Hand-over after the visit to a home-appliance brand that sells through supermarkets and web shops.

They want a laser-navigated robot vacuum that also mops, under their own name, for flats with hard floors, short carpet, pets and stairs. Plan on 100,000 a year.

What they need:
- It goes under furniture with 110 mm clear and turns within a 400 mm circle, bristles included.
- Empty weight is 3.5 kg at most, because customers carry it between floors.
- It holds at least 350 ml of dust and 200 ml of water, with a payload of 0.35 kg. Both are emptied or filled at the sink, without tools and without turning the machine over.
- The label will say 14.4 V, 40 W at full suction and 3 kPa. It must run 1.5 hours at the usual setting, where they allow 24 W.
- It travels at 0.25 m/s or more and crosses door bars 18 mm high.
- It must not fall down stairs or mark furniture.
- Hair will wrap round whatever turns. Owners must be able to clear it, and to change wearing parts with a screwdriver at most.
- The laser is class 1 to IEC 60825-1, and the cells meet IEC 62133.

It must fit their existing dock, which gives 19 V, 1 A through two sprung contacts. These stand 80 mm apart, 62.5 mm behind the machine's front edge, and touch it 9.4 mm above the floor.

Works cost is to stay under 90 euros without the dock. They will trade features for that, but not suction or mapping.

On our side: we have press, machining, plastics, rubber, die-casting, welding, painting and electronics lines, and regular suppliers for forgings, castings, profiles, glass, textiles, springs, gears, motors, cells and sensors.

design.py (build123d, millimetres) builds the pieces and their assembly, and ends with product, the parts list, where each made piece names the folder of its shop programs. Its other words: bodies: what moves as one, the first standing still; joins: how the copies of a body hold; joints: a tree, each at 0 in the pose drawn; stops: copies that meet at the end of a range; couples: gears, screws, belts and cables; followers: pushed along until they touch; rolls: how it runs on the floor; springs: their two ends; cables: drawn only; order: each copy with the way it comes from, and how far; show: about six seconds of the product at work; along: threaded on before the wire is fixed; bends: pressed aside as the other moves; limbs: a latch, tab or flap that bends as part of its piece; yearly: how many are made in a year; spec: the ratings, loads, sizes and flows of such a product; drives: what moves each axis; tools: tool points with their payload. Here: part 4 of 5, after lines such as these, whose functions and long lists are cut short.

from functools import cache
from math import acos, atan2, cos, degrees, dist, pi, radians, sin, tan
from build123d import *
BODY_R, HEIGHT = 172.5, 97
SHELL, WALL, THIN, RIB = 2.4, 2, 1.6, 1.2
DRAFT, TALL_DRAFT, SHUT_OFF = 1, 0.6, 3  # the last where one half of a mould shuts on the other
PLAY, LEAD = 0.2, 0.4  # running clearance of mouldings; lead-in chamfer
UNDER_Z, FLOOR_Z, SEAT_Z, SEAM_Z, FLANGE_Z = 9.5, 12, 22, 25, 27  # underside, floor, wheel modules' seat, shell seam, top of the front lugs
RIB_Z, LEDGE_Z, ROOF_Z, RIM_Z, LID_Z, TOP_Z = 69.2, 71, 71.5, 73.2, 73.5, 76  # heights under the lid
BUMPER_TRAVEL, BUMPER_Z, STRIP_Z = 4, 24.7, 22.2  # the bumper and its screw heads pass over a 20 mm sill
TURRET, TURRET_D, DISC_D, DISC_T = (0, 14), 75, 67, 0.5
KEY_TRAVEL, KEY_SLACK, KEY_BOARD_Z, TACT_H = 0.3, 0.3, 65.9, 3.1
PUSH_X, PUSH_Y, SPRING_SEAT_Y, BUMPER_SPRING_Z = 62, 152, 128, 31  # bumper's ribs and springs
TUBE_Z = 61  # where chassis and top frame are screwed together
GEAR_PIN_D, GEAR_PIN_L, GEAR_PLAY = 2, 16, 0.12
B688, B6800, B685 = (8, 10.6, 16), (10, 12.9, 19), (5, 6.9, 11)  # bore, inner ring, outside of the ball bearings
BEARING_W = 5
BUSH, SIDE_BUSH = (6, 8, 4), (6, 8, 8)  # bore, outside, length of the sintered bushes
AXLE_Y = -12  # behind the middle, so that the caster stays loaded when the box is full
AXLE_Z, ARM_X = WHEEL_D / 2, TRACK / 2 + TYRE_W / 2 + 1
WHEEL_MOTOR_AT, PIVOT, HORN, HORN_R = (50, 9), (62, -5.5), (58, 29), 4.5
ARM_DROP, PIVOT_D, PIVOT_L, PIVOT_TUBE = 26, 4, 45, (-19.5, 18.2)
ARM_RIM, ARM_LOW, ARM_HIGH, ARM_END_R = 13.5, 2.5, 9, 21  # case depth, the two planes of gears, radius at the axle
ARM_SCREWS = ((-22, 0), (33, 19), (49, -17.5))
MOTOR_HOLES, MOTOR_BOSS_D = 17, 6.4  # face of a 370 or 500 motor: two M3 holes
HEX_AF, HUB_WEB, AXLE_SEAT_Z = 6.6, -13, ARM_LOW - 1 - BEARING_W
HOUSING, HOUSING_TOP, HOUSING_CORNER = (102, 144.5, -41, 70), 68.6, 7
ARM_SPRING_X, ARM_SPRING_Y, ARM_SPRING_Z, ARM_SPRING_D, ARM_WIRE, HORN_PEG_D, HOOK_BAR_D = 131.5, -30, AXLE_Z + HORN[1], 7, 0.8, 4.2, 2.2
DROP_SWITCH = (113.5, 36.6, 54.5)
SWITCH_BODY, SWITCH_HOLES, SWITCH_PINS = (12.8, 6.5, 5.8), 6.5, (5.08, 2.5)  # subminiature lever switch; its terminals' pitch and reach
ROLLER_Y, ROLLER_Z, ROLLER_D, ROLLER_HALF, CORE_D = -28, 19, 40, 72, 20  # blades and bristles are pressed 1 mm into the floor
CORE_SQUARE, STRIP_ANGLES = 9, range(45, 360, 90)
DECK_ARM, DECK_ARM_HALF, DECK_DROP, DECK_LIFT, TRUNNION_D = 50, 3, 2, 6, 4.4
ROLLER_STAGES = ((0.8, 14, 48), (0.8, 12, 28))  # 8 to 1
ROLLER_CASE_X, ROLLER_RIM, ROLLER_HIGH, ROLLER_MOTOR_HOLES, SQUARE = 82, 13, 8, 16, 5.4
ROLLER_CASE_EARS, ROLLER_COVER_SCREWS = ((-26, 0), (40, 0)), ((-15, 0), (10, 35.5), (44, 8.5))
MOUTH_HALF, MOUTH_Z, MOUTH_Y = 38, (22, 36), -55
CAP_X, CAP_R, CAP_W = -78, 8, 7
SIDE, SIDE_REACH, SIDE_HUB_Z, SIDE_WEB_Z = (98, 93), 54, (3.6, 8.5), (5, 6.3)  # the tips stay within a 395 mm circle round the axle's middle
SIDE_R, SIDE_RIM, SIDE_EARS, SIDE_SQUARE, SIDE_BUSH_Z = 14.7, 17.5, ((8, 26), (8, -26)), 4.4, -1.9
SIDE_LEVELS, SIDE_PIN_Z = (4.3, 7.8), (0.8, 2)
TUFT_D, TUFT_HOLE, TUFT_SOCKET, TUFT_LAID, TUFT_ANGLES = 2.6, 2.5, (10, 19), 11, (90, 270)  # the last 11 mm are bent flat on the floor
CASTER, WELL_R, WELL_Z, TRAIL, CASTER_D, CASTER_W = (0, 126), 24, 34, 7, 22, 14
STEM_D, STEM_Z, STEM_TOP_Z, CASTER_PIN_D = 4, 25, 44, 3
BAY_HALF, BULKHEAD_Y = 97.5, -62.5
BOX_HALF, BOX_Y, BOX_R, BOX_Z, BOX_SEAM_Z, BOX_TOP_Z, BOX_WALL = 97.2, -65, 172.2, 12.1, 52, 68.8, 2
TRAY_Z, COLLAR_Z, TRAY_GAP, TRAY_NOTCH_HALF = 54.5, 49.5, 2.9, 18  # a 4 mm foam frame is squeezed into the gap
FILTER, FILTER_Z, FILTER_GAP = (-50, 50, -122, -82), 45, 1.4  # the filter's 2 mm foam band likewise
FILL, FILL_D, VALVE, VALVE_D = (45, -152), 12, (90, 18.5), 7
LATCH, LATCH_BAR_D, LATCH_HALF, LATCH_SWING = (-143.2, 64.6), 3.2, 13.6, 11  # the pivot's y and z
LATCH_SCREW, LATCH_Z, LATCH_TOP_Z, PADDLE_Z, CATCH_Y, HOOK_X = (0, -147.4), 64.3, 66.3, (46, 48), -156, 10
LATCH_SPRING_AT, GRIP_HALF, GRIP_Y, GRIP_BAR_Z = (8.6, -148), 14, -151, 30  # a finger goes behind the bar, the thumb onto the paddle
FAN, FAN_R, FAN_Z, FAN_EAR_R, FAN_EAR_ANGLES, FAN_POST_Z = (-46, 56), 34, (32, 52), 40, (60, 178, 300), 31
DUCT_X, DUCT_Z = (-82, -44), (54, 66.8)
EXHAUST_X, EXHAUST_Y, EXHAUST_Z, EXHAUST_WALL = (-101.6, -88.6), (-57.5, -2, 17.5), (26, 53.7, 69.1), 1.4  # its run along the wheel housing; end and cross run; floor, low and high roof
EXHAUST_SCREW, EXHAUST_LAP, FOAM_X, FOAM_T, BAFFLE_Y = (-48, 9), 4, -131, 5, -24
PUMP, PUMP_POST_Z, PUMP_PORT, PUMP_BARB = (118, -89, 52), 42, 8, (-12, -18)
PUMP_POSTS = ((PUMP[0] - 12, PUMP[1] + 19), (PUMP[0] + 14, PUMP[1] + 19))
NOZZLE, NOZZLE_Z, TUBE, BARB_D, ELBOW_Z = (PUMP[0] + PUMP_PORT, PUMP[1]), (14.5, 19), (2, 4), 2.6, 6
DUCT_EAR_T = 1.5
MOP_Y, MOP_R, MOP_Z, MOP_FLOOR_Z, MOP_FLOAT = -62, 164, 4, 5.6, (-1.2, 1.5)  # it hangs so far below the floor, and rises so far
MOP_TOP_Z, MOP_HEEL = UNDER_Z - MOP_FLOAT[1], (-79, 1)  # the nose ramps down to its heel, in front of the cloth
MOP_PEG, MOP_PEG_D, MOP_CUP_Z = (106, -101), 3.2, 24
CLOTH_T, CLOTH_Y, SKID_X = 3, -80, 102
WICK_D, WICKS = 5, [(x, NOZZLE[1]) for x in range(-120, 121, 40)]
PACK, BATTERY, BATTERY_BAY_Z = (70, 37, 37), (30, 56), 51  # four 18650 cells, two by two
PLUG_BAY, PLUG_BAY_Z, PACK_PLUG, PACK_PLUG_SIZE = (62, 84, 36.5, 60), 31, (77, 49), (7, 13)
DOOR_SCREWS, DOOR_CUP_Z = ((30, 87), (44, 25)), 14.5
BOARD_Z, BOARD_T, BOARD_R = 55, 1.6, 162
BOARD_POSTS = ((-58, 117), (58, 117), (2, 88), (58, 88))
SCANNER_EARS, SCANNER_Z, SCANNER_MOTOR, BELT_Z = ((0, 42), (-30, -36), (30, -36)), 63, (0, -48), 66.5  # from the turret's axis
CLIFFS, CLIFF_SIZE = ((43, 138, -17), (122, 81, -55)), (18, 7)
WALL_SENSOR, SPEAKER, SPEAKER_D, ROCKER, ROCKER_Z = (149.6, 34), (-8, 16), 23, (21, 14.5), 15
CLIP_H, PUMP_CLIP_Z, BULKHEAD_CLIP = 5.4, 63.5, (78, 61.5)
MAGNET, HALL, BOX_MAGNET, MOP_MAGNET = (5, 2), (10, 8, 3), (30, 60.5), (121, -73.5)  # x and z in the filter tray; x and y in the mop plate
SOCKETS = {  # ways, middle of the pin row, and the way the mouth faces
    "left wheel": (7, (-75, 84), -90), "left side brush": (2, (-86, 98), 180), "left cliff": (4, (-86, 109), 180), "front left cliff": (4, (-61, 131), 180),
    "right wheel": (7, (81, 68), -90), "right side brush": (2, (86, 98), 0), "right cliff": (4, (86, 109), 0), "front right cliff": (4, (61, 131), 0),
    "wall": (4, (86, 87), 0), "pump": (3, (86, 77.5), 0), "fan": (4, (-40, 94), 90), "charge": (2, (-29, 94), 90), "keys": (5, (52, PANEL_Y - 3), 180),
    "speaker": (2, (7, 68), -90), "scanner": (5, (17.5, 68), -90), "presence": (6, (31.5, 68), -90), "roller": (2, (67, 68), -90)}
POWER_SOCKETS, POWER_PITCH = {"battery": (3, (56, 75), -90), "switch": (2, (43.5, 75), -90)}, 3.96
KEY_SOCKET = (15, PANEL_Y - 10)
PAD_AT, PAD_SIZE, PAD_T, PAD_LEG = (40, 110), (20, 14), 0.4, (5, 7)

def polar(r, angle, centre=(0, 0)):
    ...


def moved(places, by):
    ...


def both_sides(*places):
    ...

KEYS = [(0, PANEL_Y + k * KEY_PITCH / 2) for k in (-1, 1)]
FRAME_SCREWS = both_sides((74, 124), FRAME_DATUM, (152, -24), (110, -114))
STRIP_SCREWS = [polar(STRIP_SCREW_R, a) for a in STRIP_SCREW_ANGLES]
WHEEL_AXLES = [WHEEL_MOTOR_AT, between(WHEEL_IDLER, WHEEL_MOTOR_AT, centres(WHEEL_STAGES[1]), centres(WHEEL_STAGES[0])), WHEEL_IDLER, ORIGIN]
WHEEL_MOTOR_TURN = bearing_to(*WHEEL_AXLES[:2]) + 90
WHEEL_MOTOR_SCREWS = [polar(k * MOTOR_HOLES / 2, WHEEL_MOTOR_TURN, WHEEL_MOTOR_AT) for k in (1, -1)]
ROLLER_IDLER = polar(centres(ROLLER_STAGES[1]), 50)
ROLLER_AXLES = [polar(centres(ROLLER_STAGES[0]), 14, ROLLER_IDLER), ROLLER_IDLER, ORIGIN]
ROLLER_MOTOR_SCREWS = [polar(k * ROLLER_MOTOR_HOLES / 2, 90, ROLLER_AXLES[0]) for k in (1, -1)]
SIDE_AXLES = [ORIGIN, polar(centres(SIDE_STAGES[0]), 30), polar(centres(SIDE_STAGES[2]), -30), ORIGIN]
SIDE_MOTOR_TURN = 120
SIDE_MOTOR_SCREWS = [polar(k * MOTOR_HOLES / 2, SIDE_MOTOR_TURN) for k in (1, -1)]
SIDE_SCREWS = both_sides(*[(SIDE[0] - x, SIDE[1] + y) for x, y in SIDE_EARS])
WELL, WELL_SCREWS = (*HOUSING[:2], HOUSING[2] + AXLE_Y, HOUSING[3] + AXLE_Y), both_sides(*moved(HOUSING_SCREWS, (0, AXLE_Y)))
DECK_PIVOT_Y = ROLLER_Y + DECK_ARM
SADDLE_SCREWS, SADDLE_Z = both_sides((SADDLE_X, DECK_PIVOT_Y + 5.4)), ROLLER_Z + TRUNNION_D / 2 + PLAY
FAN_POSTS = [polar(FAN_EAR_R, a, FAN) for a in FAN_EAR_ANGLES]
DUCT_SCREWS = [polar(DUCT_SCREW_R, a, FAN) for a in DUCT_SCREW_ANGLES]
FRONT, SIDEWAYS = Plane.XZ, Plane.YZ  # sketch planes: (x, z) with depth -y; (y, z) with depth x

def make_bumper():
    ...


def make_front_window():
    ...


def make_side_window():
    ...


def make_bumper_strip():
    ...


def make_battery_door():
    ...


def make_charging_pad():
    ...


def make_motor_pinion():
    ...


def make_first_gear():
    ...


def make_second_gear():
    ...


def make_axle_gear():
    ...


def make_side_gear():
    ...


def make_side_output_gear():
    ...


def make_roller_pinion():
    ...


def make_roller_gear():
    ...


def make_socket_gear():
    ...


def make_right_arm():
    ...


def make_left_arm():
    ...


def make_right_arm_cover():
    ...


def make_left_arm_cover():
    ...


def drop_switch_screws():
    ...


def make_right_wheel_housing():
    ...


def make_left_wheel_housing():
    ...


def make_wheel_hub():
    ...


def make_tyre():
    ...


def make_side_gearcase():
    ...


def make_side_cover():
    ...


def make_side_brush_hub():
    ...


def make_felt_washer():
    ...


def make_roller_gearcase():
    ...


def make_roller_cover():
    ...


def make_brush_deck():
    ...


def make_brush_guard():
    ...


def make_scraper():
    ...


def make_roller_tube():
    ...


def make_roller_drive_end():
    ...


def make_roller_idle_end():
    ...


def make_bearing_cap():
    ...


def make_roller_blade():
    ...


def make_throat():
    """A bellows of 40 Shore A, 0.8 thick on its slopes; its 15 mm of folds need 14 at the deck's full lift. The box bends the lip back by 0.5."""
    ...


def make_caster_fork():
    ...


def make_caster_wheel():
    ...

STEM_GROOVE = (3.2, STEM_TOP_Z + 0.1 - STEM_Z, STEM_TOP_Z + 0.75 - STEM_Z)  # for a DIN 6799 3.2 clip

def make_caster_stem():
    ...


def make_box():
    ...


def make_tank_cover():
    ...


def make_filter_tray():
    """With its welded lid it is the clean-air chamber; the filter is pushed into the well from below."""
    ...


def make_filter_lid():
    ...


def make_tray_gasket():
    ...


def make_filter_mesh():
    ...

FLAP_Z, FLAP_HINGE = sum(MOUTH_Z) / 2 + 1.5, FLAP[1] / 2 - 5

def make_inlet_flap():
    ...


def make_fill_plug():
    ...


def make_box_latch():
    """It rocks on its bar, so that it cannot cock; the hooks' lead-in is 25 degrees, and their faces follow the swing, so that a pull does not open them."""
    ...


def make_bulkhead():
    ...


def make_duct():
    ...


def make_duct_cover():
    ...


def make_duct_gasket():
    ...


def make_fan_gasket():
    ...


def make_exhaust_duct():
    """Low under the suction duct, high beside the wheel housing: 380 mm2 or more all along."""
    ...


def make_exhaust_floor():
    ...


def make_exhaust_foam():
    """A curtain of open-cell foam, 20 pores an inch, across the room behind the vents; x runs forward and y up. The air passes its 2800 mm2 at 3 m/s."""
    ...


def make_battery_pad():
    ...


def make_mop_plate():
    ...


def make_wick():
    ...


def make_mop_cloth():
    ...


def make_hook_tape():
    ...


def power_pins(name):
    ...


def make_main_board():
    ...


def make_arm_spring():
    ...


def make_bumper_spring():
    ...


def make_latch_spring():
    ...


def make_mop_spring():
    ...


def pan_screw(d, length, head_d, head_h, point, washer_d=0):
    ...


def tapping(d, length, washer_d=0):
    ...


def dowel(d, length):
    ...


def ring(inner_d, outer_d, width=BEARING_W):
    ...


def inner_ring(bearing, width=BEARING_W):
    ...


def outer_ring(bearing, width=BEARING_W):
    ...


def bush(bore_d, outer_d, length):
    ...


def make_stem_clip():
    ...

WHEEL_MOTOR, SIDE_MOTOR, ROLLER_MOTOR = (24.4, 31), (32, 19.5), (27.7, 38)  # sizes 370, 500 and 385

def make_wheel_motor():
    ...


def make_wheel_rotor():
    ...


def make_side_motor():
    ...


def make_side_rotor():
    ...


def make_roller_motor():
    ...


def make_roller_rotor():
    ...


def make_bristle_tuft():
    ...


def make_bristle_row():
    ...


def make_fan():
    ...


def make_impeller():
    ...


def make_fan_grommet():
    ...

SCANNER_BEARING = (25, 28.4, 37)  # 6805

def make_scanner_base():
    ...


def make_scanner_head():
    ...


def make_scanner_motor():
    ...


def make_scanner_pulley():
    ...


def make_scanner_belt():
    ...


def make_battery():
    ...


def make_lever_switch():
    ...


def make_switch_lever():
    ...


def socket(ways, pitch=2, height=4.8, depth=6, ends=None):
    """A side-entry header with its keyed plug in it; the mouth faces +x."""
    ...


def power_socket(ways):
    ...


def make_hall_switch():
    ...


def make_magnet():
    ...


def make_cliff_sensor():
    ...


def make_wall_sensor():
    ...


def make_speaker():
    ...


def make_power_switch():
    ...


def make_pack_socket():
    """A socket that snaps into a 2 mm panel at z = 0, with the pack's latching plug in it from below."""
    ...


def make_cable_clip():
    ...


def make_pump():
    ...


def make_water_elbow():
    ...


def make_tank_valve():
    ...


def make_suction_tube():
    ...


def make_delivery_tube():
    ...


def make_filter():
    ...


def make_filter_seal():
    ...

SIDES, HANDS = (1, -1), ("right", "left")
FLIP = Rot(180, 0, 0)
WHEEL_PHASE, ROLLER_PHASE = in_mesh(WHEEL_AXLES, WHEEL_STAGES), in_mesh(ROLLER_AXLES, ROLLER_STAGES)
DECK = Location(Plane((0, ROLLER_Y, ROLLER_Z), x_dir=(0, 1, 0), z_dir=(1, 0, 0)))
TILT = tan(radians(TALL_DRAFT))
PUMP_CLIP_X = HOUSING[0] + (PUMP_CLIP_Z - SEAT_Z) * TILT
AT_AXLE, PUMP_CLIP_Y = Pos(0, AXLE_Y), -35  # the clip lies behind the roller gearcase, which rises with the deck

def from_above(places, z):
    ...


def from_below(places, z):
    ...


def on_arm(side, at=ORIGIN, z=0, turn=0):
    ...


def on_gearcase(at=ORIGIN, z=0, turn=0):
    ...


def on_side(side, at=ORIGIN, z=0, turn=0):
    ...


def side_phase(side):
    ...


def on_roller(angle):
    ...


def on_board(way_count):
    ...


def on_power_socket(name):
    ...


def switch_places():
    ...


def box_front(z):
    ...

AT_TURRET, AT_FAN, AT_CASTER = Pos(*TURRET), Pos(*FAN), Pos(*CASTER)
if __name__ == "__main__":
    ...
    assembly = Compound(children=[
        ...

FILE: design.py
        *[at * tapping(2.9, 9.5) for at in from_below(FRAME_SCREWS, TUBE_Z - WALL)],  # Frame screw
        Location() * make_bumper(),  # Bumper-1
        Location() * make_front_window(),  # Front window-1
        Location() * make_side_window(),  # Side window-1
        Location() * make_bumper_strip(),  # Bumper strip-1
        *[at * tapping(2.2, 9.5) for at in from_below(STRIP_SCREWS, STRIP_Z)],  # Strip screw
        *[Pos(s * PUSH_X, SPRING_SEAT_Y, BUMPER_SPRING_Z) * Rot(-90, 0, 0) * make_bumper_spring() for s in SIDES],  # Bumper spring
        AT_TURRET * make_scanner_base(),  # Scanner base-1
        AT_TURRET * make_scanner_head(),  # Scanner head-1
        Pos(*TURRET, SCANNER_Z - 1) * inner_ring(SCANNER_BEARING, 7),  # Scanner inner ring-1
        Pos(*TURRET, SCANNER_Z - 1) * outer_ring(SCANNER_BEARING, 7),  # Scanner outer ring-1
        AT_TURRET * Pos(*SCANNER_MOTOR) * make_scanner_motor(),  # Scanner motor-1
        AT_TURRET * Pos(*SCANNER_MOTOR) * make_scanner_pulley(),  # Scanner pulley-1
        AT_TURRET * make_scanner_belt(),  # Scanner belt-1
        *[AT_TURRET * at * tapping(2.9, 9.5) for at in from_below(SCANNER_EARS, SCANNER_Z - WALL)],  # Scanner screw
        AT_AXLE * make_right_wheel_housing(),  # Right wheel housing-1
        AT_AXLE * make_left_wheel_housing(),  # Left wheel housing-1
        *[at * tapping(2.9, 9.5) for at in from_above(WELL_SCREWS, SEAT_Z + 3)],  # Housing screw
        on_arm(1) * make_right_arm(),  # Right arm-1
        on_arm(-1) * make_left_arm(),  # Left arm-1
        on_arm(1) * make_right_arm_cover(),  # Right arm cover-1
        on_arm(-1) * make_left_arm_cover(),  # Left arm cover-1
        *[on_arm(s, at, ARM_RIM + 1.8) * tapping(2.2, 9.5) for s in SIDES for at in ARM_SCREWS],  # Arm screw
        *[on_arm(s, PIVOT, (HOUSING[0] + HOUSING[1] - PIVOT_L) / 2 - ARM_X) * dowel(PIVOT_D, PIVOT_L) for s in SIDES],  # Pivot pin
        *[AT_AXLE * Pos(s * ARM_SPRING_X, ARM_SPRING_Y, ARM_SPRING_Z) * Rot(-90, 0, 0) * Rot(0, 0, 90) * make_arm_spring() for s in SIDES],  # Arm spring
        *[on_arm(s, WHEEL_MOTOR_AT, 0, WHEEL_MOTOR_TURN) * make_wheel_motor() for s in SIDES],  # Wheel motor
        *[on_arm(s, WHEEL_MOTOR_AT, 0, WHEEL_PHASE[0]) * make_wheel_rotor() for s in SIDES],  # Wheel rotor

        *[on_arm(s, at, WALL) * pan_screw(3, 5, 5.6, 2.4, False) for s in SIDES for at in WHEEL_MOTOR_SCREWS],  # Motor screw
        *[on_arm(s, WHEEL_MOTOR_AT, ARM_LOW, WHEEL_PHASE[0]) * make_motor_pinion() for s in SIDES],  # Motor pinion
        *[on_arm(s, WHEEL_AXLES[1], 0, WHEEL_PHASE[1]) * make_first_gear() for s in SIDES],  # First gear
        *[on_arm(s, WHEEL_AXLES[2], 0, WHEEL_PHASE[2]) * make_second_gear() for s in SIDES],  # Second gear
        *[on_arm(s) * make_axle_gear() for s in SIDES],  # Axle gear
        *[on_arm(s, at, -1) * dowel(GEAR_PIN_D, GEAR_PIN_L) for s in SIDES for at in WHEEL_AXLES[1:3]],  # Gear pin
        *[on_arm(s, z=AXLE_SEAT_Z) * inner_ring(B688) for s in SIDES],  # Axle inner ring
        *[on_arm(s, z=AXLE_SEAT_Z) * outer_ring(B688) for s in SIDES],  # Axle outer ring
        *[on_arm(s, z=ARM_HIGH - PLAY) * bush(*BUSH) for s in SIDES],  # Bush
        *[on_arm(s) * make_wheel_hub() for s in SIDES],  # Wheel hub
        *[on_arm(s) * make_tyre() for s in SIDES],  # Tyre
        *[on_arm(s, z=HUB_WEB - WALL) * FLIP * tapping(2.9, 9.5) for s in SIDES],  # Wheel screw
        *[at * make_lever_switch() for at in switch_places()],  # Lever switch
        *[at * make_switch_lever() for at in switch_places()],  # Switch lever
        *[AT_AXLE * at * tapping(2.2, 12) for at in from_below(both_sides(*drop_switch_screws()), DROP_SWITCH[2])],  # Switch screw
        AT_CASTER * make_caster_fork(),  # Caster fork-1
        Pos(*CASTER, STEM_Z) * make_caster_stem(),  # Caster stem-1
        Pos(*CASTER, STEM_Z + STEM_GROOVE[1]) * make_stem_clip(),  # Stem clip-1
        AT_CASTER * Pos(0, -TRAIL, CASTER_D / 2) * Rot(0, 90, 0) * make_caster_wheel(),  # Caster wheel-1
        AT_CASTER * Pos(-14, -TRAIL, CASTER_D / 2) * Rot(0, 90, 0) * dowel(CASTER_PIN_D, 28),  # Caster pin-1
        Location() * make_brush_deck(),  # Brush deck-1
        *[at * tapping(2.9, 8, 10) for at in from_above(SADDLE_SCREWS, SADDLE_Z)],  # Saddle screw
        Pos(0, ROLLER_Y) * make_brush_guard(),  # Brush guard-1
        Pos(0, ROLLER_Y) * make_scraper(),  # Scraper-1
        Pos(0, MOUTH_Y + 3) * Rot(90, 0, 0) * make_throat(),  # Throat-1
        on_gearcase() * make_roller_gearcase(),  # Roller gearcase-1
        on_gearcase() * make_roller_cover(),  # Roller cover-1
        *[on_gearcase(at, WALL) * tapping(2.9, 9.5) for at in ROLLER_CASE_EARS],  # Gearcase screw
        *[on_gearcase(at, ROLLER_RIM + 1.8) * tapping(2.2, 9.5) for at in ROLLER_COVER_SCREWS],  # Roller cover screw
        on_gearcase(ROLLER_AXLES[0], 0, 90) * make_roller_motor(),  # Roller motor-1
        on_gearcase(ROLLER_AXLES[0], 0, ROLLER_PHASE[0]) * make_roller_rotor(),  # Roller rotor-1
        *[on_gearcase(at, WALL) * pan_screw(2.5, 5, 5, 2.1, False) for at in ROLLER_MOTOR_SCREWS],  # Roller motor screw
        on_gearcase(ROLLER_AXLES[0], ROLLER_HIGH - 0.2, ROLLER_PHASE[0]) * make_roller_pinion(),  # Roller pinion-1
        on_gearcase(ROLLER_IDLER, 0, ROLLER_PHASE[1]) * make_roller_gear(),  # Roller gear-1
        on_gearcase(ROLLER_IDLER, -1) * dowel(GEAR_PIN_D, GEAR_PIN_L),  # Gear pin-5
        on_gearcase() * make_socket_gear(),  # Socket gear-1
        on_gearcase(z=WALL - BEARING_W) * inner_ring(B6800),  # Socket inner ring-1
        on_gearcase(z=WALL - BEARING_W) * outer_ring(B6800),  # Socket outer ring-1
        DECK * make_roller_tube(),  # Roller tube-1
        DECK * make_roller_drive_end(),  # Roller drive end-1
        DECK * FLIP * make_roller_idle_end(),  # Roller idle end-1
        *[on_roller(a) * make_roller_blade() for a in STRIP_ANGLES[::2]],  # Roller blade
        *[on_roller(a) * make_bristle_row() for a in STRIP_ANGLES[1::2]],  # Bristle row
        DECK * Pos(0, 0, CAP_X) * Rot(0, 180, 0) * make_bearing_cap(),  # Bearing cap-1
        DECK * Pos(0, 0, CAP_X - 0.2 - BEARING_W) * inner_ring(B685),  # Idle inner ring-1
        DECK * Pos(0, 0, CAP_X - 0.2 - BEARING_W) * outer_ring(B685),  # Idle outer ring-1
        *[on_side(s) * make_side_gearcase() for s in SIDES],  # Side gearcase
        *[on_side(s) * make_side_cover() for s in SIDES],  # Side cover
        *[at * tapping(2.9, 13) for at in from_above(SIDE_SCREWS, FLOOR_Z + SIDE_RIM + WALL)],  # Side screw
        *[on_side(s, z=SIDE_RIM + WALL, turn=SIDE_MOTOR_TURN) * FLIP * make_side_motor() for s in SIDES],  # Side motor
        *[on_side(s, z=SIDE_RIM + WALL, turn=side_phase(s)[0]) * FLIP * make_side_rotor() for s in SIDES],  # Side rotor
        *[on_side(s, at, SIDE_RIM) * FLIP * pan_screw(3, 5, 5.6, 2.4, False) for s in SIDES for at in SIDE_MOTOR_SCREWS],  # Motor screw
        *[on_side(s, z=SIDE_LEVELS[1] + 3.9, turn=side_phase(s)[0]) * make_motor_pinion() for s in SIDES],  # Motor pinion
        *[on_side(s, SIDE_AXLES[k], SIDE_LEVELS[2 - k], side_phase(s)[k]) * make_side_gear() for s in SIDES for k in (1, 2)],  # Side gear
        *[on_side(s, SIDE_AXLES[k], SIDE_PIN_Z[2 - k]) * dowel(GEAR_PIN_D, GEAR_PIN_L) for s in SIDES for k in (1, 2)],  # Gear pin
        *[on_side(s, turn=side_phase(s)[3]) * make_side_output_gear() for s in SIDES],  # Side output gear
        *[on_side(s, z=SIDE_BUSH_Z) * bush(*SIDE_BUSH) for s in SIDES],  # Side bush
        *[on_side(s, z=SIDE_HUB_Z[1] - FLOOR_Z) * make_felt_washer() for s in SIDES],  # Felt washer
        *[on_side(s, z=-FLOOR_Z, turn=side_phase(s)[3]) * make_side_brush_hub() for s in SIDES],  # Side brush hub
        *[on_side(s, z=sum(SIDE_HUB_Z) / 2 - FLOOR_Z, turn=side_phase(s)[3] + a) * make_bristle_tuft() for s in SIDES for a in TUFT_ANGLES],  # Bristle tuft
        *[at * tapping(2.2, 9.5) for at in from_below(both_sides(SIDE), SIDE_WEB_Z[0])],  # Brush screw
        AT_FAN * make_fan(),  # Fan-1
        AT_FAN * make_impeller(),  # Impeller-1
        *[at * make_fan_grommet() for at in from_above(FAN_POSTS, FAN_POST_Z)],  # Fan grommet
        *[at * ring(3, 4, 4) for at in from_above(FAN_POSTS, FAN_POST_Z)],  # Fan sleeve
        *[at * tapping(2.9, 12, 10) for at in from_above(FAN_POSTS, FAN_POST_Z + 4)],  # Fan screw
        Location() * make_exhaust_duct(),  # Exhaust duct-1
        Location() * make_exhaust_floor(),  # Exhaust floor-1
        Pos(*EXHAUST_SCREW, EXHAUST_Z[0] + EXHAUST_WALL) * tapping(2.9, 9.5),  # Exhaust screw-1
        Location(SIDEWAYS.offset(FOAM_X)) * make_exhaust_foam(),  # Exhaust foam-1
        Pos(*FAN, FAN_Z[1]) * make_fan_gasket(),  # Fan gasket-1
        Location() * make_duct(),  # Duct-1
        Location() * make_duct_cover(),  # Duct cover-1
        *[at * pan_screw(2.5, 4, 5, 2.1, False) for at in from_above(DUCT_SCREWS, DUCT_Z[0] + DUCT_EAR_T)],  # Duct screw
        Pos(0, BULKHEAD_Y) * Rot(90, 0, 0) * make_duct_gasket(),  # Duct gasket-1
        Location() * make_bulkhead(),  # Bulkhead-1
        Pos(VALVE[0], BULKHEAD_Y + WALL, VALVE[1]) * Rot(-90, 0, 0) * make_water_elbow(),  # Water elbow-1
        Location() * make_suction_tube(),  # Suction tube-1
        Pos(*NOZZLE) * make_delivery_tube(),  # Delivery tube-1
        Pos(*PUMP) * make_pump(),  # Pump-1
        *[at * tapping(2.9, 9.5) for at in from_above(PUMP_POSTS, PUMP_POST_Z + WALL + 0.3)],  # Pump screw
        Location() * make_box(),  # Box-1
        Location() * make_tank_cover(),  # Tank cover-1
        Pos(0, 0, COLLAR_Z) * make_tray_gasket(),  # Tray gasket-1
        Location() * make_filter_tray(),  # Filter tray-1
        Pos(0, 0, FILTER_Z - 0.5) * make_filter_mesh(),  # Filter mesh-1
        Pos(0, 0, FILTER_Z) * make_filter(),  # Filter-1
        Pos(0, 0, FILTER_Z) * make_filter_seal(),  # Filter seal-1
        Location() * make_filter_lid(),  # Filter lid-1
        Pos(0, box_front(FLAP_Z) - BOX_WALL, FLAP_Z) * Rot(90 - TALL_DRAFT, 0, 0) * make_inlet_flap(),  # Inlet flap-1
        Pos(VALVE[0], box_front(VALVE[1]), VALVE[1]) * Rot(-90, 0, 0) * make_tank_valve(),  # Tank valve-1
        Pos(*FILL, BOX_TOP_Z) * make_fill_plug(),  # Fill plug-1
        Location() * make_box_latch(),  # Box latch-1
        *[at * make_latch_spring() for at in from_above(both_sides(LATCH_SPRING_AT), BOX_SEAM_Z + 1.5)],  # Latch spring
        Pos(*LATCH_SCREW, LATCH_TOP_Z) * tapping(2.9, 8, 10),  # Latch screw-1
        Location() * make_mop_plate(),  # Mop plate-1
        *[at * make_mop_spring() for at in from_above(both_sides(MOP_PEG), MOP_FLOOR_Z)],  # Mop spring
        *[at * make_wick() for at in from_above(WICKS, CLOTH_T - 0.3)],  # Wick
        Location() * make_hook_tape(),  # Hook tape-1
        Pos(BOX_MAGNET[0], BOX_Y - THIN - (BOX_TOP_Z - THIN - BOX_MAGNET[1]) * TILT, BOX_MAGNET[1]) * Rot(90 - TALL_DRAFT, 0, 0) * make_magnet(),  # Magnet-1
        Pos(*MOP_MAGNET, MOP_TOP_Z - MAGNET[1] - 0.1) * make_magnet(),  # Magnet-2
        Pos(BOX_MAGNET[0], BULKHEAD_Y + WALL, BOX_MAGNET[1]) * Rot(-90, 0, 0) * make_hall_switch(),  # Hall switch-1
        Pos(*MOP_MAGNET, FLOOR_Z) * make_hall_switch(),  # Hall switch-2
        Location() * make_mop_cloth(),  # Mop cloth-1
        Pos(*BATTERY, FLOOR_Z + 0.5) * make_battery(),  # Battery-1
        Pos(BATTERY[0], BATTERY[1] + 4, BATTERY_BAY_Z - 2) * make_battery_pad(),  # Battery pad-1
        Pos(*PACK_PLUG, PLUG_BAY_Z) * make_pack_socket(),  # Pack socket-1
        Location() * make_battery_door(),  # Battery door-1
        *[at * tapping(2.9, 9.5) for at in from_below(DOOR_SCREWS, DOOR_CUP_Z - WALL)],  # Door screw
        *[at * make_charging_pad() for at in from_above(both_sides(PAD_AT), UNDER_Z + 0.3 - PAD_T)],  # Charging pad
        Pos(0, 0, BOARD_Z) * make_main_board(),  # Main board-1
        *[at * tapping(2.9, 9.5) for at in from_above(BOARD_POSTS, BOARD_Z + BOARD_T)],  # Board screw
        *[at * socket(2) for at in on_board(2)],  # Two-way socket
        *[at * socket(3) for at in on_board(3)],  # Three-way socket
        *[at * socket(4) for at in on_board(4)],  # Four-way socket
        *[at * socket(5) for at in on_board(5)],  # Five-way socket
        *[at * socket(6) for at in on_board(6)],  # Six-way socket
        *[at * socket(7) for at in on_board(7)],  # Seven-way socket
        on_power_socket("battery") * power_socket(3),  # Battery socket-1
        on_power_socket("switch") * power_socket(2),  # Switch socket-1
        *[Pos(s * x, y, FLOOR_Z) * Rot(0, 0, s * a) * make_cliff_sensor() for s in SIDES for x, y, a in CLIFFS],  # Cliff sensor
        Pos(*WALL_SENSOR, FLANGE_Z + 1) * make_wall_sensor(),  # Wall sensor-1
        Pos(*WALL_SENSOR, FLANGE_Z + 1 + WALL) * tapping(2.9, 9.5),  # Sensor screw-1
        Pos(*SPEAKER, FLOOR_Z) * make_speaker(),  # Speaker-1
        Pos(*ROCKER, ROCKER_Z) * FLIP * make_power_switch(),  # Power switch-1
        Location(Plane((PUMP_CLIP_X, PUMP_CLIP_Y, PUMP_CLIP_Z), x_dir=(0, 1, 0), z_dir=(-1, 0, TILT))) * make_cable_clip(),  # Cable clip-1
        Pos(BULKHEAD_CLIP[0], BULKHEAD_Y + WALL, BULKHEAD_CLIP[1]) * Rot(-90, 0, 0) * make_cable_clip(),  # Cable clip-2
    ])


# ---------------------------------------------------------------- cables
# Rails   pack      14.4 V (16.8 V full), 3.4 A with all loads at their ratings (the controller holds the average to 2.8 A), 7.6 A with every motor at its peak: battery > 10 A plugs and 0.75 mm2 cores > 8 A fuse
#                   > 10 A power switch, which cuts every drive and all logic
#         dock      19 V, 1 A: charging pads > diode > MAX1873 charger, which holds 16.8 V and 0.8 A by itself and wakes a flat pack;
#                   the controller can only stop it, by the pack's thermistor
#         +5V       2 A step-down converter from the pack, or from the dock when the pack is flat: mapping computer, scanner, pump, speaker amplifier
#         +3V3      0.6 A regulator from +5V: controller, Wi-Fi module, gyroscope, encoders, sensors, key lamps
# Loads   wheel motors      DRV8870 H-bridge each, 1.2 A peak; Hall encoder and drop switch to the controller    "left wheel", "right wheel"
#         roller motor      low-side switch with flywheel diode and shunt, 2 A peak                              "roller"
#         side motors       low-side switch with flywheel diode and shunt each, 0.5 A peak                       "left side brush", "right side brush"
#                           the left socket's poles are reversed, so that like motors on like leads turn opposite ways and both sweep inward
#         blower            pack to its own driver, 1.7 A; speed command and speed signal                        "fan"
#         scanner           +5V, switched off at rest, and serial data; its motor on a low-side switch, 0.2 A    "scanner"
#         pump              +5V on a low-side switch, 0.2 A                                                      "pump"
#         cliff, wall       +3V3, emitter drive and analogue input each                                          "... cliff", "wall"
#         box, mop          +3V3 and a Hall switch each: no blower without the filter, no pump without the mop   "presence"
#         keys, speaker     two inputs and a lamp output; class D amplifier                                      "keys", "speaker"
#         bumper switches   soldered to the main board. No joint has a brake.
LEAD_Z, POWER_Z = BOARD_Z + BOARD_T + 2.4, BOARD_Z + BOARD_T + 4.2


def plug(name, across=0, run=0):
    """Where a lead leaves its plug, or a point further on in line with it."""
    _, at, turn = SOCKETS[name]
    return (*polar(across, turn + 90, polar(8 + run, turn, at)), LEAD_Z)


def power_plug(name, way, run=0):
    """The same for one way of a heavy plug."""
    return (*polar(13 + POWER_PITCH + run, POWER_SOCKETS[name][2], power_pins(name)[way]), POWER_Z)


def lead(d, colours, *corners, ends_on="frame"):
    """A bundle of cores, one of each colour: straight runs between corners, each rounded to a little over three diameters."""
    corners = [Vector(*c) for c in corners]
    ways = [(b - a).normalized() for a, b in zip(corners, corners[1:])]
    spread = (d + 0.05) / 2 / sin(pi / len(colours)) if len(colours) > 1 else 0
    cores = []
    for k, colour in enumerate(colours):
        aside = (ways[0].cross(Vector(0, 0, 1)).normalized() * spread).rotate(Axis((0, 0, 0), ways[0]), 360 * k / len(colours)) if spread else Vector()
        through = [(corners[0] + aside, ways[0])]
        for corner, before, after in zip(corners[1:], ways, ways[1:]):
            angle = before.get_angle(after)
            back = (3.4 * d + spread) * tan(radians(angle / 2))
            through.append((corner - before * back + aside, before))
            aside = aside.rotate(Axis((0, 0, 0), before.cross(after)), angle)
            through.append((corner + after * back + aside, after))
        through.append((corners[-1] + aside, ways[-1]))
        points = [["frame", [round(v, 2) for v in at], [round(v, 3) for v in way]] for at, way in through]
        points[-1][0] = ends_on
        cores.append({"d": d, "finish": f"{colour} rubber", "through": points})
    return cores


PLUS, MINUS, PACK_CORES = ["red"], ["black"], ["black", "white", "red"]
TWO, THREE, FOUR, FIVE = [["red", "black", "yellow", "white", "blue"][:count] for count in (2, 3, 4, 5)]
BRUSH_MOTOR = (ROLLER_CASE_X - ROLLER_MOTOR[1] - 2, ROLLER_Y + ROLLER_AXLES[0][0] + 1.5, ROLLER_Z + ROLLER_AXLES[0][1])
BULKHEAD_RUN_Y, PUMP_RUN_X, PACK_LEAD = BULKHEAD_Y + WALL + CLIP_H, PUMP_CLIP_X - CLIP_H, (BATTERY[1] - PACK[1] / 2 + 1.1, FLOOR_Z + 2.1)
ROCKER_TAG_Z, PAD_TAG = ROCKER_Z + 17, (PAD_AT[0] - PAD_SIZE[0] / 2 + PAD_T / 2, PAD_AT[1], UNDER_Z + 0.3 - PAD_T + PAD_LEG[1])
cables = [
    # The pack's lead runs its whole length, so that the pack comes out first and the fingers reach the plug through the empty bay
    *lead(1.8, PACK_CORES, (BATTERY[0] - PACK[0] / 2 + 3, *PACK_LEAD), (PLUG_BAY[0] + 5, *PACK_LEAD), (*PACK_PLUG, PACK_LEAD[1]), (*PACK_PLUG, PLUG_BAY_Z - 8.5)),
    *[core for k, colour in enumerate(PACK_CORES) for core in lead(
        1.8, [colour], power_plug("battery", k), power_plug("battery", k, 14.8 - 4 * k), (PACK_PLUG[0], PACK_PLUG[1] + 4 * k - 4, 55.6), (PACK_PLUG[0], PACK_PLUG[1] + 4 * k - 4, PLUG_BAY_Z + 7))],
    *[core for k in (0, 1) for core in lead(
        1.8, PLUS, power_plug("switch", k), power_plug("switch", k, 30), (36 + 3 * k, ROCKER[1] + 2 - 4 * k, 44 + 2 * k),
        (ROCKER[0] + 3.5 - 7 * k, ROCKER[1] + 2 - 4 * k, 44 + 2 * k), (ROCKER[0] + 3.5 - 7 * k, ROCKER[1] + 2 - 4 * k, ROCKER_TAG_Z))],
    *lead(1.4, PLUS, plug("charge", 1), plug("charge", 1, 8), (-PAD_TAG[0], *PAD_TAG[1:])),
    *lead(1.4, MINUS, plug("charge", -1), plug("charge", -1, 6), (*plug("charge", -1, 6)[:2], 44), (*PAD_TAG[:2], 44), PAD_TAG),
    *lead(1.4, PLUS, plug("roller", -1), plug("roller", -1, 26), (BRUSH_MOTOR[0] + 4, 20, BRUSH_MOTOR[2] + 17), (BRUSH_MOTOR[0], 14, BRUSH_MOTOR[2] + 11), (*BRUSH_MOTOR[:2], BRUSH_MOTOR[2] + 10), ends_on="deck"),
    *lead(1.4, MINUS, plug("roller", 1), plug("roller", 1, 31), (BRUSH_MOTOR[0], 27, BRUSH_MOTOR[2] - 8), (*BRUSH_MOTOR[:2], BRUSH_MOTOR[2] - 10), ends_on="deck"),
    *lead(1.1, FOUR, plug("fan"), plug("fan", run=8.5), (*plug("fan", run=8.5)[:2], 19), (FAN[0], FAN[1] + 22, FAN_Z[0] - 14)),
    # The scanner's and the keys' leads lie in loops, so that they are plugged in with the top held 120 mm up
    *lead(0.8, FIVE, plug("scanner"), plug("scanner", run=5), (28, 50, 66), (40, 38, 66), (40, -45, 66), (40, -45, 57), (40, TURRET[1], 57), (35, TURRET[1], 57)),
    *lead(0.8, TWO, (*polar(35, -60, TURRET), 56.5), (26, -34, 55), (12.2, TURRET[1] + SCANNER_MOTOR[1], 55)),
    *lead(0.8, TWO, plug("speaker"), plug("speaker", run=5), (6, 50, 54), (4, 30, 54), (4, SPEAKER[1], FLOOR_Z + 4.9), (SPEAKER[0] + 6, SPEAKER[1], FLOOR_Z + 4.9)),
    *lead(0.6, FIVE, plug("keys"), plug("keys", run=5), (39, 116, 67), (39, 143, 67), (27, 143, 67), (27, KEY_SOCKET[1], 69), (KEY_SOCKET[0] + 4, KEY_SOCKET[1], 69)),
    *lead(0.9, TWO, plug("pump"), plug("pump", run=4), (PUMP_RUN_X + 1, 60, 67), (PUMP_RUN_X + 1, 10, 67), (PUMP_RUN_X, -10, PUMP_CLIP_Z), (PUMP_RUN_X, BULKHEAD_RUN_Y, PUMP_CLIP_Z),
          (PUMP[0] - 10, BULKHEAD_RUN_Y - 1, PUMP_CLIP_Z), (PUMP[0] - 3, BULKHEAD_RUN_Y - 4, PUMP[2] + 7.5)),
    *lead(0.7, THREE, plug("presence", -3), plug("presence", -3, 6), (40, 50, 64), (58.5, 30, 64), (58.5, -52, BOX_MAGNET[1]), (BOX_MAGNET[0], -52, BOX_MAGNET[1]),
          (BOX_MAGNET[0], BULKHEAD_Y + WALL + HALL[2], BOX_MAGNET[1])),
    *lead(0.7, THREE, plug("presence", 3), plug("presence", 3, 4), (44, 52, 66), (66, 30, 66), (66, BULKHEAD_RUN_Y, BULKHEAD_CLIP[1]), (88, BULKHEAD_RUN_Y, BULKHEAD_CLIP[1]),
          (103, BULKHEAD_RUN_Y, 40), (MOP_MAGNET[0], MOP_MAGNET[1] + 8, 36), (*MOP_MAGNET, 26), (*MOP_MAGNET, FLOOR_Z + HALL[2])),
    *lead(0.8, FOUR, plug("wall"), plug("wall", run=8), (147.5, 73, 57), (WALL_SENSOR[0], 49, 55), (WALL_SENSOR[0], 49, 43)),
]
for s, hand in zip(SIDES, HANDS):
    (front_x, front_y, _), (side_x, side_y, _), sensor_z = *CLIFFS, FLOOR_Z + 12
    drop_y = AXLE_Y + DROP_SWITCH[1] - SWITCH_BODY[1] / 2 - SWITCH_PINS[1] + 0.5
    encoder = on_arm(s, WHEEL_MOTOR_AT, -WHEEL_MOTOR[1] - 3.5, WHEEL_MOTOR_TURN)
    tail = [tuple((encoder * Pos(-r, 0, 0)).position) for r in (24, 10)]
    cables += [
        *lead(0.9, FIVE, plug(f"{hand} wheel", -2 * s), plug(f"{hand} wheel", -2 * s, 5), (tail[0][0], 38 + AXLE_Y, 66), *tail, ends_on=f"{hand} arm"),
        *lead(0.8, TWO, plug(f"{hand} wheel", 6 * s), plug(f"{hand} wheel", 6 * s, 4), (s * 95, 51, LEAD_Z), (s * 96, drop_y, 57.4), (s * (DROP_SWITCH[0] - SWITCH_PINS[0] - 0.2), drop_y, 57.4)),
        *lead(0.9, TWO, plug(f"{hand} side brush"), plug(f"{hand} side brush", run=9), (*plug(f"{hand} side brush", run=9)[:2], FLOOR_Z + SIDE_RIM + WALL + SIDE_MOTOR[1] + 1)),
        *lead(0.8, FOUR, plug(f"{hand} cliff"), plug(f"{hand} cliff", run=18), (s * side_x, side_y, 52), (s * side_x, side_y, sensor_z)),
        *lead(0.8, FOUR, plug(f"front {hand} cliff"), plug(f"front {hand} cliff", run=8), (s * 77, 133, 42), (s * front_x, front_y, 42), (s * front_x, front_y, sensor_z)),
    ]


# ---------------------------------------------------------------- the product
def n(piece, *numbers):
    """The names of copies."""
    return [f"{piece}-{k}" for k in numbers or (1,)]


def one(*pieces, k=1):
    return [f"{piece}-{k}" for piece in pieces]


def every(piece, count):
    return n(piece, *range(1, count + 1))


def share(piece, each, k):
    """The copies that belong to the right (k = 1) or the left (k = 2) side."""
    return n(piece, *range(each * (k - 1) + 1, each * k + 1))


def made(material, finish, *names, **more):
    return {name: {"folder": name.lower().replace(" ", "_"), "material": material, "finish": finish, **more} for name in names}


def bought(name, *pieces, **more):
    return {piece: {"bought": name, **more} for piece in pieces}


def tapped(d, pitch, places, z0, z1):
    return [{"male": False, "d": d, "pitch": pitch, "from": [*at, z0], "to": [*at, z1]} for at in places]


def washer_head(length, *pieces):
    thread = {"male": True, "d": 2.9, "pitch": -1.3, "from": [0, 0, 0], "to": [0, 0, -length]}
    return bought(f"washer-head tapping screw 2.9 x {length}", *pieces, material="steel", finish="zinc steel", threads=[thread])


def motor(name, case, turning, grams, holes):
    return {**bought(name, case, material="steel", finish="zinc steel", grams=round(0.7 * grams), threads=holes),
            **bought(name, turning, material="steel", finish="steel", grams=round(0.3 * grams))}


def where(location):
    return [round(v, 3) for v in location.position]


def hinge(name, on, at, axis, **more):
    return {"name": name, "type": "hinge", "on": on, "moves": name, "at": at, "axis": axis, **more}


def slide(name, on, at, axis, travel, **more):
    return {"name": name, "type": "slide", "on": on, "moves": name, "at": at, "axis": axis, "range": [0, travel], **more}


def train(joints, gears, stages):
    """Couples from the output back to the motor; joints and gears are listed motor first."""
    return [{"follows": joints[k], "drive": joints[k + 1], "ratio": -wheel / pinion, "between": gears[k:k + 2]} for k, (_, pinion, wheel) in reversed(list(enumerate(stages)))]


def put(copies, way=None, travel=30, **more):
    return {"put": copies, **({"from": way, "travel": travel} if way else {}), **more}


X, Y, UP, DOWN, LEFT, BACK = [1, 0, 0], [0, 1, 0], [0, 0, 1], [0, 0, -1], [-1, 0, 0], [0, -1, 0]
BLACK, GLOSS, GREY, WHITE = "#1b1b1d plastic", "#08080a plastic", "#38383a plastic", "white plastic"
SCANNER = "360 degree triangulating laser scanner 5 V 2 W, class 1, with its DC motor and belt"
BLOWER = "brushless blower motor 14.4 V 24 W 22000 rpm 3 kPa, with driver, brass inserts and sleeved rubber mounts"
LEVER_SWITCH, TACT_SWITCH = "subminiature lever switch 30 V 0.1 A, spring return", "tactile switch 6 x 6 x 3.1, 12 V 50 mA, 2.5 N, spring return"
HEPA = "pleated HEPA filter 100 x 40 x 9.5 in an ABS frame, with foam band and pull tab"
MOTOR_FACE = tapped(3, 0.5, both_sides((MOTOR_HOLES / 2, 0)), 0, -3.5)
SOCKET_KINDS = {2: "Two-way socket", 3: "Three-way socket", 4: "Four-way socket", 5: "Five-way socket", 6: "Six-way socket", 7: "Seven-way socket"}
SOCKET_COPIES = [*one("Battery socket", "Switch socket"), *[copy for ways, piece in SOCKET_KINDS.items() for copy in every(piece, len(on_board(ways)))]]
SCANNER_PARTS = one("Scanner base", "Scanner head", "Scanner inner ring", "Scanner outer ring", "Scanner motor", "Scanner pulley", "Scanner belt")

pieces = {
    **made("ABS", BLACK, "Chassis", "Bumper strip", "Battery door", "Right wheel housing", "Left wheel housing", "Wheel hub", "Bulkhead", "Duct", "Duct cover", "Box", "Tank cover",
           "Exhaust duct", "Exhaust floor"),
    **made("PA6-GF30", BLACK, "Right arm", "Left arm", "Right arm cover", "Left arm cover", "Brush deck", "Roller gearcase", "Roller cover", "Side gearcase", "Side cover"),
    **made("ABS", GLOSS, "Top frame"),
    **made("PC-ABS", GLOSS, "Lid", "Bumper", "Turret cap"),
    **made("ABS", GREY, "Key panel", "Key", "Brush guard", "Filter tray", "Filter lid", "Mop plate"),
    **made("ABS", "#d8601c plastic", "Roller tube", "Roller drive end", "Roller idle end", "Bearing cap"),
    **made("PC", "#240c10 plastic", "Front window", "Side window"),
    **made("acetal (POM)", WHITE, "Motor pinion", "Second gear", "Side gear", "Roller pinion", "Socket gear", "Caster wheel"),
    **made("PA6", "#e6dfc8 plastic", "First gear", "Axle gear", "Side output gear", "Roller gear"),
    **made("acetal (POM)", GREY, "Box latch"),
    **made("PA6", BLACK, "Caster fork", "Side brush hub"),
    **made("TPE", "#4a4c4e rubber", "Tyre"),
    **made("rubber EPDM", "#55575a rubber", "Scraper", "Roller blade", "Inlet flap", "Throat"),
    **made("silicone", "#55575a rubber", "Fill plug"),
    **made("foam", "#303030 foam", "Tray gasket", "Duct gasket", "Fan gasket", "Exhaust foam", "Battery pad"),
    **made("felt", "grey felt", "Felt washer", "Wick"),
    **made("fabric", "black fabric", "Hook tape"),
    **made("fabric", "#8e98a2 fabric", "Mop cloth", "Filter mesh"),
    **made("aluminium 5052-H32", "#2a2a2c anodised aluminium", "Turret disc"),
    **made("brass C260", "nickel", "Charging pad"),
    **made("cold-heading steel C10C", "zinc steel", "Caster stem"),
    **made("stainless steel 304", "stainless steel", "Latch spring", "Mop spring"),
    **made("spring steel", "zinc steel", "Arm spring", "Bumper spring"),
    **made("FR4", "green", "Main board", "Key board"),
    **bought("TAPPING 2.9x9.5", "Frame screw", "Scanner screw", "Housing screw", "Wheel screw", "Gearcase screw", "Pump screw", "Door screw", "Board screw", "Sensor screw", "Exhaust screw"),
    **bought("TAPPING 2.2x9.5", "Turret screw", "Strip screw", "Arm screw", "Roller cover screw", "Brush screw"),
    **bought("TAPPING 2.9x13", "Side screw"),
    **bought("TAPPING 2.2x12", "Switch screw"),
    **bought("TAPPING 2.2x6.5", "Key board screw"),
    **bought("ISO7045 M3x5", "Motor screw"),  # the metric screws have a thread-locking patch
    **bought("ISO7045 M2.5x5", "Roller motor screw"),
    **bought("ISO7045 M2.5x4", "Duct screw"),
    **washer_head(8, "Saddle screw", "Latch screw"),
    **washer_head(12, "Fan screw"),
    **bought(f"ISO2338 {GEAR_PIN_D}x{GEAR_PIN_L}", "Gear pin"),
    **bought(f"grooved pin {PIVOT_D} x {PIVOT_L} to ISO 8745", "Pivot pin", material="steel", finish="steel"),
    **bought(f"grooved pin {CASTER_PIN_D} x 28 to ISO 8745", "Caster pin", material="steel", finish="steel"),
    **bought("DIN6799 3.2", "Stem clip"),
    **bought("BEARING 688", "Axle inner ring", "Axle outer ring"),
    **bought("BEARING 6800", "Socket inner ring", "Socket outer ring"),
    **bought("BEARING 685", "Idle inner ring", "Idle outer ring"),
    **bought("oiled sintered bronze bush 6 x 8 x 4", "Bush", material="bronze", finish="bronze"),
    **bought("oiled sintered bronze bush 6 x 8 x 8", "Side bush", material="bronze", finish="bronze"),
    **bought("KCD1 snap-in rocker switch 21 x 15, 10 A", "Power switch", material="PA6", finish=BLACK, grams=5),
    **motor("DC motor 370, 12 V 3 W 4700 rpm, with Hall encoder", "Wheel motor", "Wheel rotor", 58, MOTOR_FACE),
    **motor("DC motor 500, 12 V 1 W 8300 rpm", "Side motor", "Side rotor", 45, MOTOR_FACE),
    **motor("DC motor 385, 14.4 V 10 W 10000 rpm", "Roller motor", "Roller rotor", 75, tapped(2.5, 0.45, both_sides((ROLLER_MOTOR_HOLES / 2, 0)), 0, -3.5)),
    **bought(SCANNER, "Scanner base", material="ABS", finish=BLACK, grams=74),
    **bought(SCANNER, "Scanner head", material="ABS", finish=BLACK, grams=76),

    **bought(SCANNER, "Scanner inner ring", "Scanner outer ring", material="steel", finish="steel", grams=11),
    **bought(SCANNER, "Scanner motor", material="steel", finish="zinc steel", grams=20),
    **bought(SCANNER, "Scanner pulley", material="acetal (POM)", finish=WHITE, grams=4),
    **bought(SCANNER, "Scanner belt", material="rubber", finish="black rubber", grams=1),
    **bought(BLOWER, "Fan", material="PBT-GF30", finish=GREY, grams=140, threads=tapped(2.5, 0.45, moved(DUCT_SCREWS, (-FAN[0], -FAN[1])), DUCT_Z[0], FAN_Z[1] - 1)),
    **bought(BLOWER, "Impeller", material="PBT-GF30", finish=WHITE, grams=30),
    **bought(BLOWER, "Fan grommet", material="rubber", finish="black rubber"),
    **bought(BLOWER, "Fan sleeve", material="steel", finish="zinc steel"),
    **bought("snap-in 3-way panel socket with latching plug, 10 A a way", "Pack socket", material="PA6", finish=WHITE),
    **bought("self-adhesive cable clip 4 mm", "Cable clip", material="PA6", finish=WHITE),
    **bought("lithium-ion battery pack 4S1P 18650, 14.4 V 2600 mAh, with protection and thermistor", "Battery", finish="#2458a8 plastic", material="PVC", grams=200),
    **bought("peristaltic pump 5 V 1 W 50 ml/min", "Pump", material="ABS", finish=WHITE, grams=42),
    **bought("bulkhead elbow with 3.6 mm probe and a barb for 2 x 4 tube", "Water elbow", material="ABS", finish=WHITE),
    **bought("silicone tube 2 x 4", "Suction tube", "Delivery tube", material="silicone", finish="#d8dcdf rubber", tube=TUBE[1]),
    **bought("self-sealing silicone slit valve 7 mm, opened by a 3.6 mm probe", "Tank valve", material="silicone", finish="#d0d4d8 rubber"),
    **bought(HEPA, "Filter", material="ABS", finish="white", grams=12),
    **bought(HEPA, "Filter seal", material="foam", finish="#303030 foam"),
    **bought("neodymium magnet 5 x 2", "Magnet", material="steel", finish="nickel"),
    **bought("self-adhesive Hall switch module 3.3 V 2 mA, 3 mT", "Hall switch", material="PA6", finish=BLACK, grams=1),
    **bought("nylon bristle tuft 2.6 x 45", "Bristle tuft", material="PA6", finish=BLACK, flexible=True),
    **bought("nylon bristle strip 144 x 13 with a T-foot", "Bristle row", material="PA6", finish=BLACK, flexible=True),
    **bought("infrared cliff sensor module 3.3 V 20 mA", "Cliff sensor", material="PC", finish="#240c10 plastic", grams=3),
    **bought("infrared wall sensor module 3.3 V 20 mA", "Wall sensor", material="PC", finish="#240c10 plastic", grams=4),
    **bought("speaker 23 mm 8 ohm 1 W", "Speaker", material="steel", finish="zinc steel", grams=6),
    **bought(LEVER_SWITCH, "Lever switch", material="PBT-GF30", finish=BLACK, grams=0.6),
    **bought(LEVER_SWITCH, "Switch lever", material="stainless steel 304", finish="stainless steel"),
    **bought(TACT_SWITCH, "Tact switch", "Tact plunger", material="PA6", finish=GREY),
    **bought("JST VH 3-way header with keyed plug, 10 A a way", "Battery socket", material="PA6", finish=WHITE),
    **bought("JST VH 2-way header with keyed plug, 10 A a way", "Switch socket", material="PA6", finish=WHITE),
    **bought("JST SH 5-way header with keyed plug, 1 A", "Key socket", material="PA6", finish=WHITE),
    **{piece: {"bought": f"JST PH {ways}-way header with keyed plug, 2 A a way", "material": "PA6", "finish": WHITE} for ways, piece in SOCKET_KINDS.items()},
}

bodies = {
    "frame": n("Chassis"),
    "bumper": [*one("Bumper", "Front window", "Side window", "Bumper strip"), *every("Strip screw", 6)],
    "power key": one("Key", "Tact plunger"),
    "dock key": one("Key", "Tact plunger", k=2),
    "scanner": one("Scanner head", "Scanner outer ring"),
    "scanner rotor": n("Scanner pulley"),
    "fan": n("Impeller"),
    "caster": one("Caster fork", "Caster stem", "Stem clip", "Caster pin"),
    "caster wheel": n("Caster wheel"),
    "deck": [*one("Brush deck", "Brush guard", "Scraper", "Roller gearcase", "Roller cover", "Roller motor", "Socket outer ring", "Bearing cap", "Idle outer ring"),
             *every("Gearcase screw", 2), *every("Roller cover screw", 3), *every("Roller motor screw", 2), *n("Gear pin", 5)],
    "roller": [*one("Roller tube", "Roller drive end", "Roller idle end", "Socket gear", "Socket inner ring", "Idle inner ring"), *every("Roller blade", 2), *every("Bristle row", 2)],
    "roller gear": n("Roller gear"),
    "roller rotor": one("Roller rotor", "Roller pinion"),
    "box": every("Latch spring", 2) + one("Box", "Tank cover", "Tray gasket", "Filter tray", "Filter mesh", "Filter", "Filter seal", "Filter lid", "Inlet flap", "Tank valve", "Fill plug", "Latch screw", "Magnet"),
    "latch": n("Box latch"),
    "mop": [*one("Mop plate", "Hook tape", "Mop cloth"), *every("Wick", len(WICKS)), *n("Magnet", 2)],
}
joints = [
    slide("bumper", "frame", [0, BODY_R, 45], BACK, BUMPER_TRAVEL),  # a blow from one side pushes only that side back, and it turns a little
    # Each key keeps no setting: its switch's dome spring returns it
    *[slide(name, "frame", [*at, TOP_Z], DOWN, KEY_TRAVEL, holds_by=one("Tact plunger", "Tact switch", k=k)) for k, (name, at) in enumerate(zip(("power key", "dock key"), KEYS), 1)],
    hinge("scanner", "frame", [*TURRET, BELT_Z], UP),
    hinge("scanner rotor", "frame", [*moved([SCANNER_MOTOR], TURRET)[0], BELT_Z], UP),
    hinge("fan", "frame", [*FAN, FAN_Z[0]], UP),
    hinge("caster", "frame", [*CASTER, WELL_Z], UP),
    hinge("caster wheel", "caster", [CASTER[0], CASTER[1] - TRAIL, CASTER_D / 2], X),
    hinge("deck", "frame", [0, DECK_PIVOT_Y, ROLLER_Z], LEFT, range=[-DECK_DROP, DECK_LIFT], lifted=True),
    *[hinge(name, "deck", where(on_gearcase(at)), LEFT) for name, at in zip(("roller rotor", "roller gear", "roller"), ROLLER_AXLES)],  # it sweeps back, up the scraper
    slide("box", "frame", [0, -120, 40], BACK, 120, comes_out=True, after={"latch": LATCH_SWING}),
    hinge("latch", "box", [0, *LATCH], X, range=[0, LATCH_SWING]),
    {**slide("mop", "frame", [0, MOP_PEG[1], MOP_CUP_Z], UP, 0, lifted=True), "range": list(MOP_FLOAT)},
]
couples = [
    {"follows": "scanner rotor", "drive": "scanner", "between": one("Scanner pulley", "Scanner head"), "belt": "Scanner belt-1"},
    *train(["roller rotor", "roller gear", "roller"], one("Roller pinion", "Roller gear", "Socket gear"), ROLLER_STAGES),
]
drives = [
    {"joint": "scanner", "by": one("Scanner motor", "Scanner pulley"), "rated": 0.004, "peak": 0.012, "speed": 1800},
    {"joint": "fan", "by": one("Fan", "Impeller"), "rated": 0.007, "peak": 0.02, "speed": 132000},
    {"joint": "roller", "by": one("Roller motor", "Roller rotor"), "rated": 0.06, "peak": 0.3, "speed": 7500},
]
stops = [
    {"joint": "bumper", "at": 0, "between": one("Bumper strip", "Chassis")},
    {"joint": "bumper", "at": BUMPER_TRAVEL, "between": one("Bumper", "Chassis")},
    {"joint": "deck", "at": -DECK_DROP, "between": one("Brush deck", "Chassis")},
    {"joint": "deck", "at": DECK_LIFT, "between": one("Brush deck", "Top frame")},
    {"joint": "latch", "at": 0, "between": one("Box latch", "Latch screw")},
    {"joint": "latch", "at": LATCH_SWING, "between": one("Box latch", "Box")},
    *[{"joint": "mop", "at": at, "between": one("Mop plate", "Chassis")} for at in MOP_FLOAT],
]
springs = [*[{"copy": f"Latch spring-{k}", "from": ["box", [*at, BOX_SEAM_Z + 1.5]], "to": ["latch", [*at, LATCH_Z]]} for k, at in enumerate(both_sides(LATCH_SPRING_AT), 1)],
           *[{"copy": f"Mop spring-{k}", "from": ["mop", [*at, MOP_FLOOR_Z]], "to": ["frame", [*at, MOP_CUP_Z]]} for k, at in enumerate(both_sides(MOP_PEG), 1)]]
followers = []
joins = [
    *[[a + "-1", b + "-1", how] for a, b, how in (
        ("Lid", "Top frame", "glue"), ("Key panel", "Top frame", "glue"), ("Turret disc", "Turret cap", "glue"), ("Key socket", "Key board", "solder"),
        ("Front window", "Bumper", "glue"), ("Side window", "Bumper", "glue"), ("Caster stem", "Caster fork", "press"), ("Caster pin", "Caster fork", "press"),
        ("Stem clip", "Caster stem", "snap"), ("Brush guard", "Brush deck", "snap"), ("Scraper", "Brush guard", "glue"), ("Throat", "Bulkhead", "glue"),
        ("Roller pinion", "Roller rotor", "press"), ("Socket outer ring", "Roller gearcase", "press"),
        ("Socket inner ring", "Socket gear", "press"), ("Idle outer ring", "Bearing cap", "press"), ("Idle inner ring", "Roller idle end", "press"),
        ("Roller drive end", "Roller tube", "glue"), ("Roller idle end", "Roller tube", "glue"), ("Exhaust foam", "Chassis", "glue"), ("Fan gasket", "Fan", "glue"),
        ("Duct cover", "Duct", "weld"), ("Duct gasket", "Bulkhead", "glue"), ("Water elbow", "Bulkhead", "glue"), ("Tank cover", "Box", "weld"),
        ("Tray gasket", "Filter tray", "glue"), ("Tray gasket", "Tank cover", "press"), ("Filter lid", "Filter tray", "weld"), ("Inlet flap", "Box", "glue"),
        ("Filter seal", "Filter tray", "press"), ("Filter mesh", "Filter", "glue"), ("Exhaust duct", "Exhaust floor", "weld"), ("Pack socket", "Chassis", "snap"),
        ("Suction tube", "Water elbow", "press"), ("Suction tube", "Pump", "press"), ("Delivery tube", "Pump", "press"), ("Delivery tube", "Chassis", "press"),
        ("Tank valve", "Box", "press"), ("Fill plug", "Tank cover", "press"), ("Mop plate", "Chassis", "snap"), ("Battery pad", "Chassis", "glue"),
        ("Speaker", "Chassis", "glue"), ("Power switch", "Chassis", "snap"), ("Cable clip", "Right wheel housing", "glue"),
        ("Hook tape", "Mop plate", "glue"), ("Magnet", "Filter tray", "glue"), ("Hall switch", "Bulkhead", "glue"))],
    ["Cable clip-2", "Bulkhead-1", "glue"], ["Magnet-2", "Mop plate-1", "glue"], ["Hall switch-2", "Chassis-1", "glue"],
    *[[copy, "Mop plate-1", "press"] for copy in every("Wick", len(WICKS))],
    ["Mop cloth-1", "Hook tape-1", "glue"],  # held by hook and loop, and peeled off to wash
    ["Gear pin-5", "Roller gearcase-1", "press"],
    *[[copy, "Main board-1", "solder"] for copy in (*SOCKET_COPIES, *every("Lever switch", 2))],
    *[[copy, "Chassis-1", "glue"] for copy in every("Cliff sensor", 4)],  # with hot melt
]
modules = []
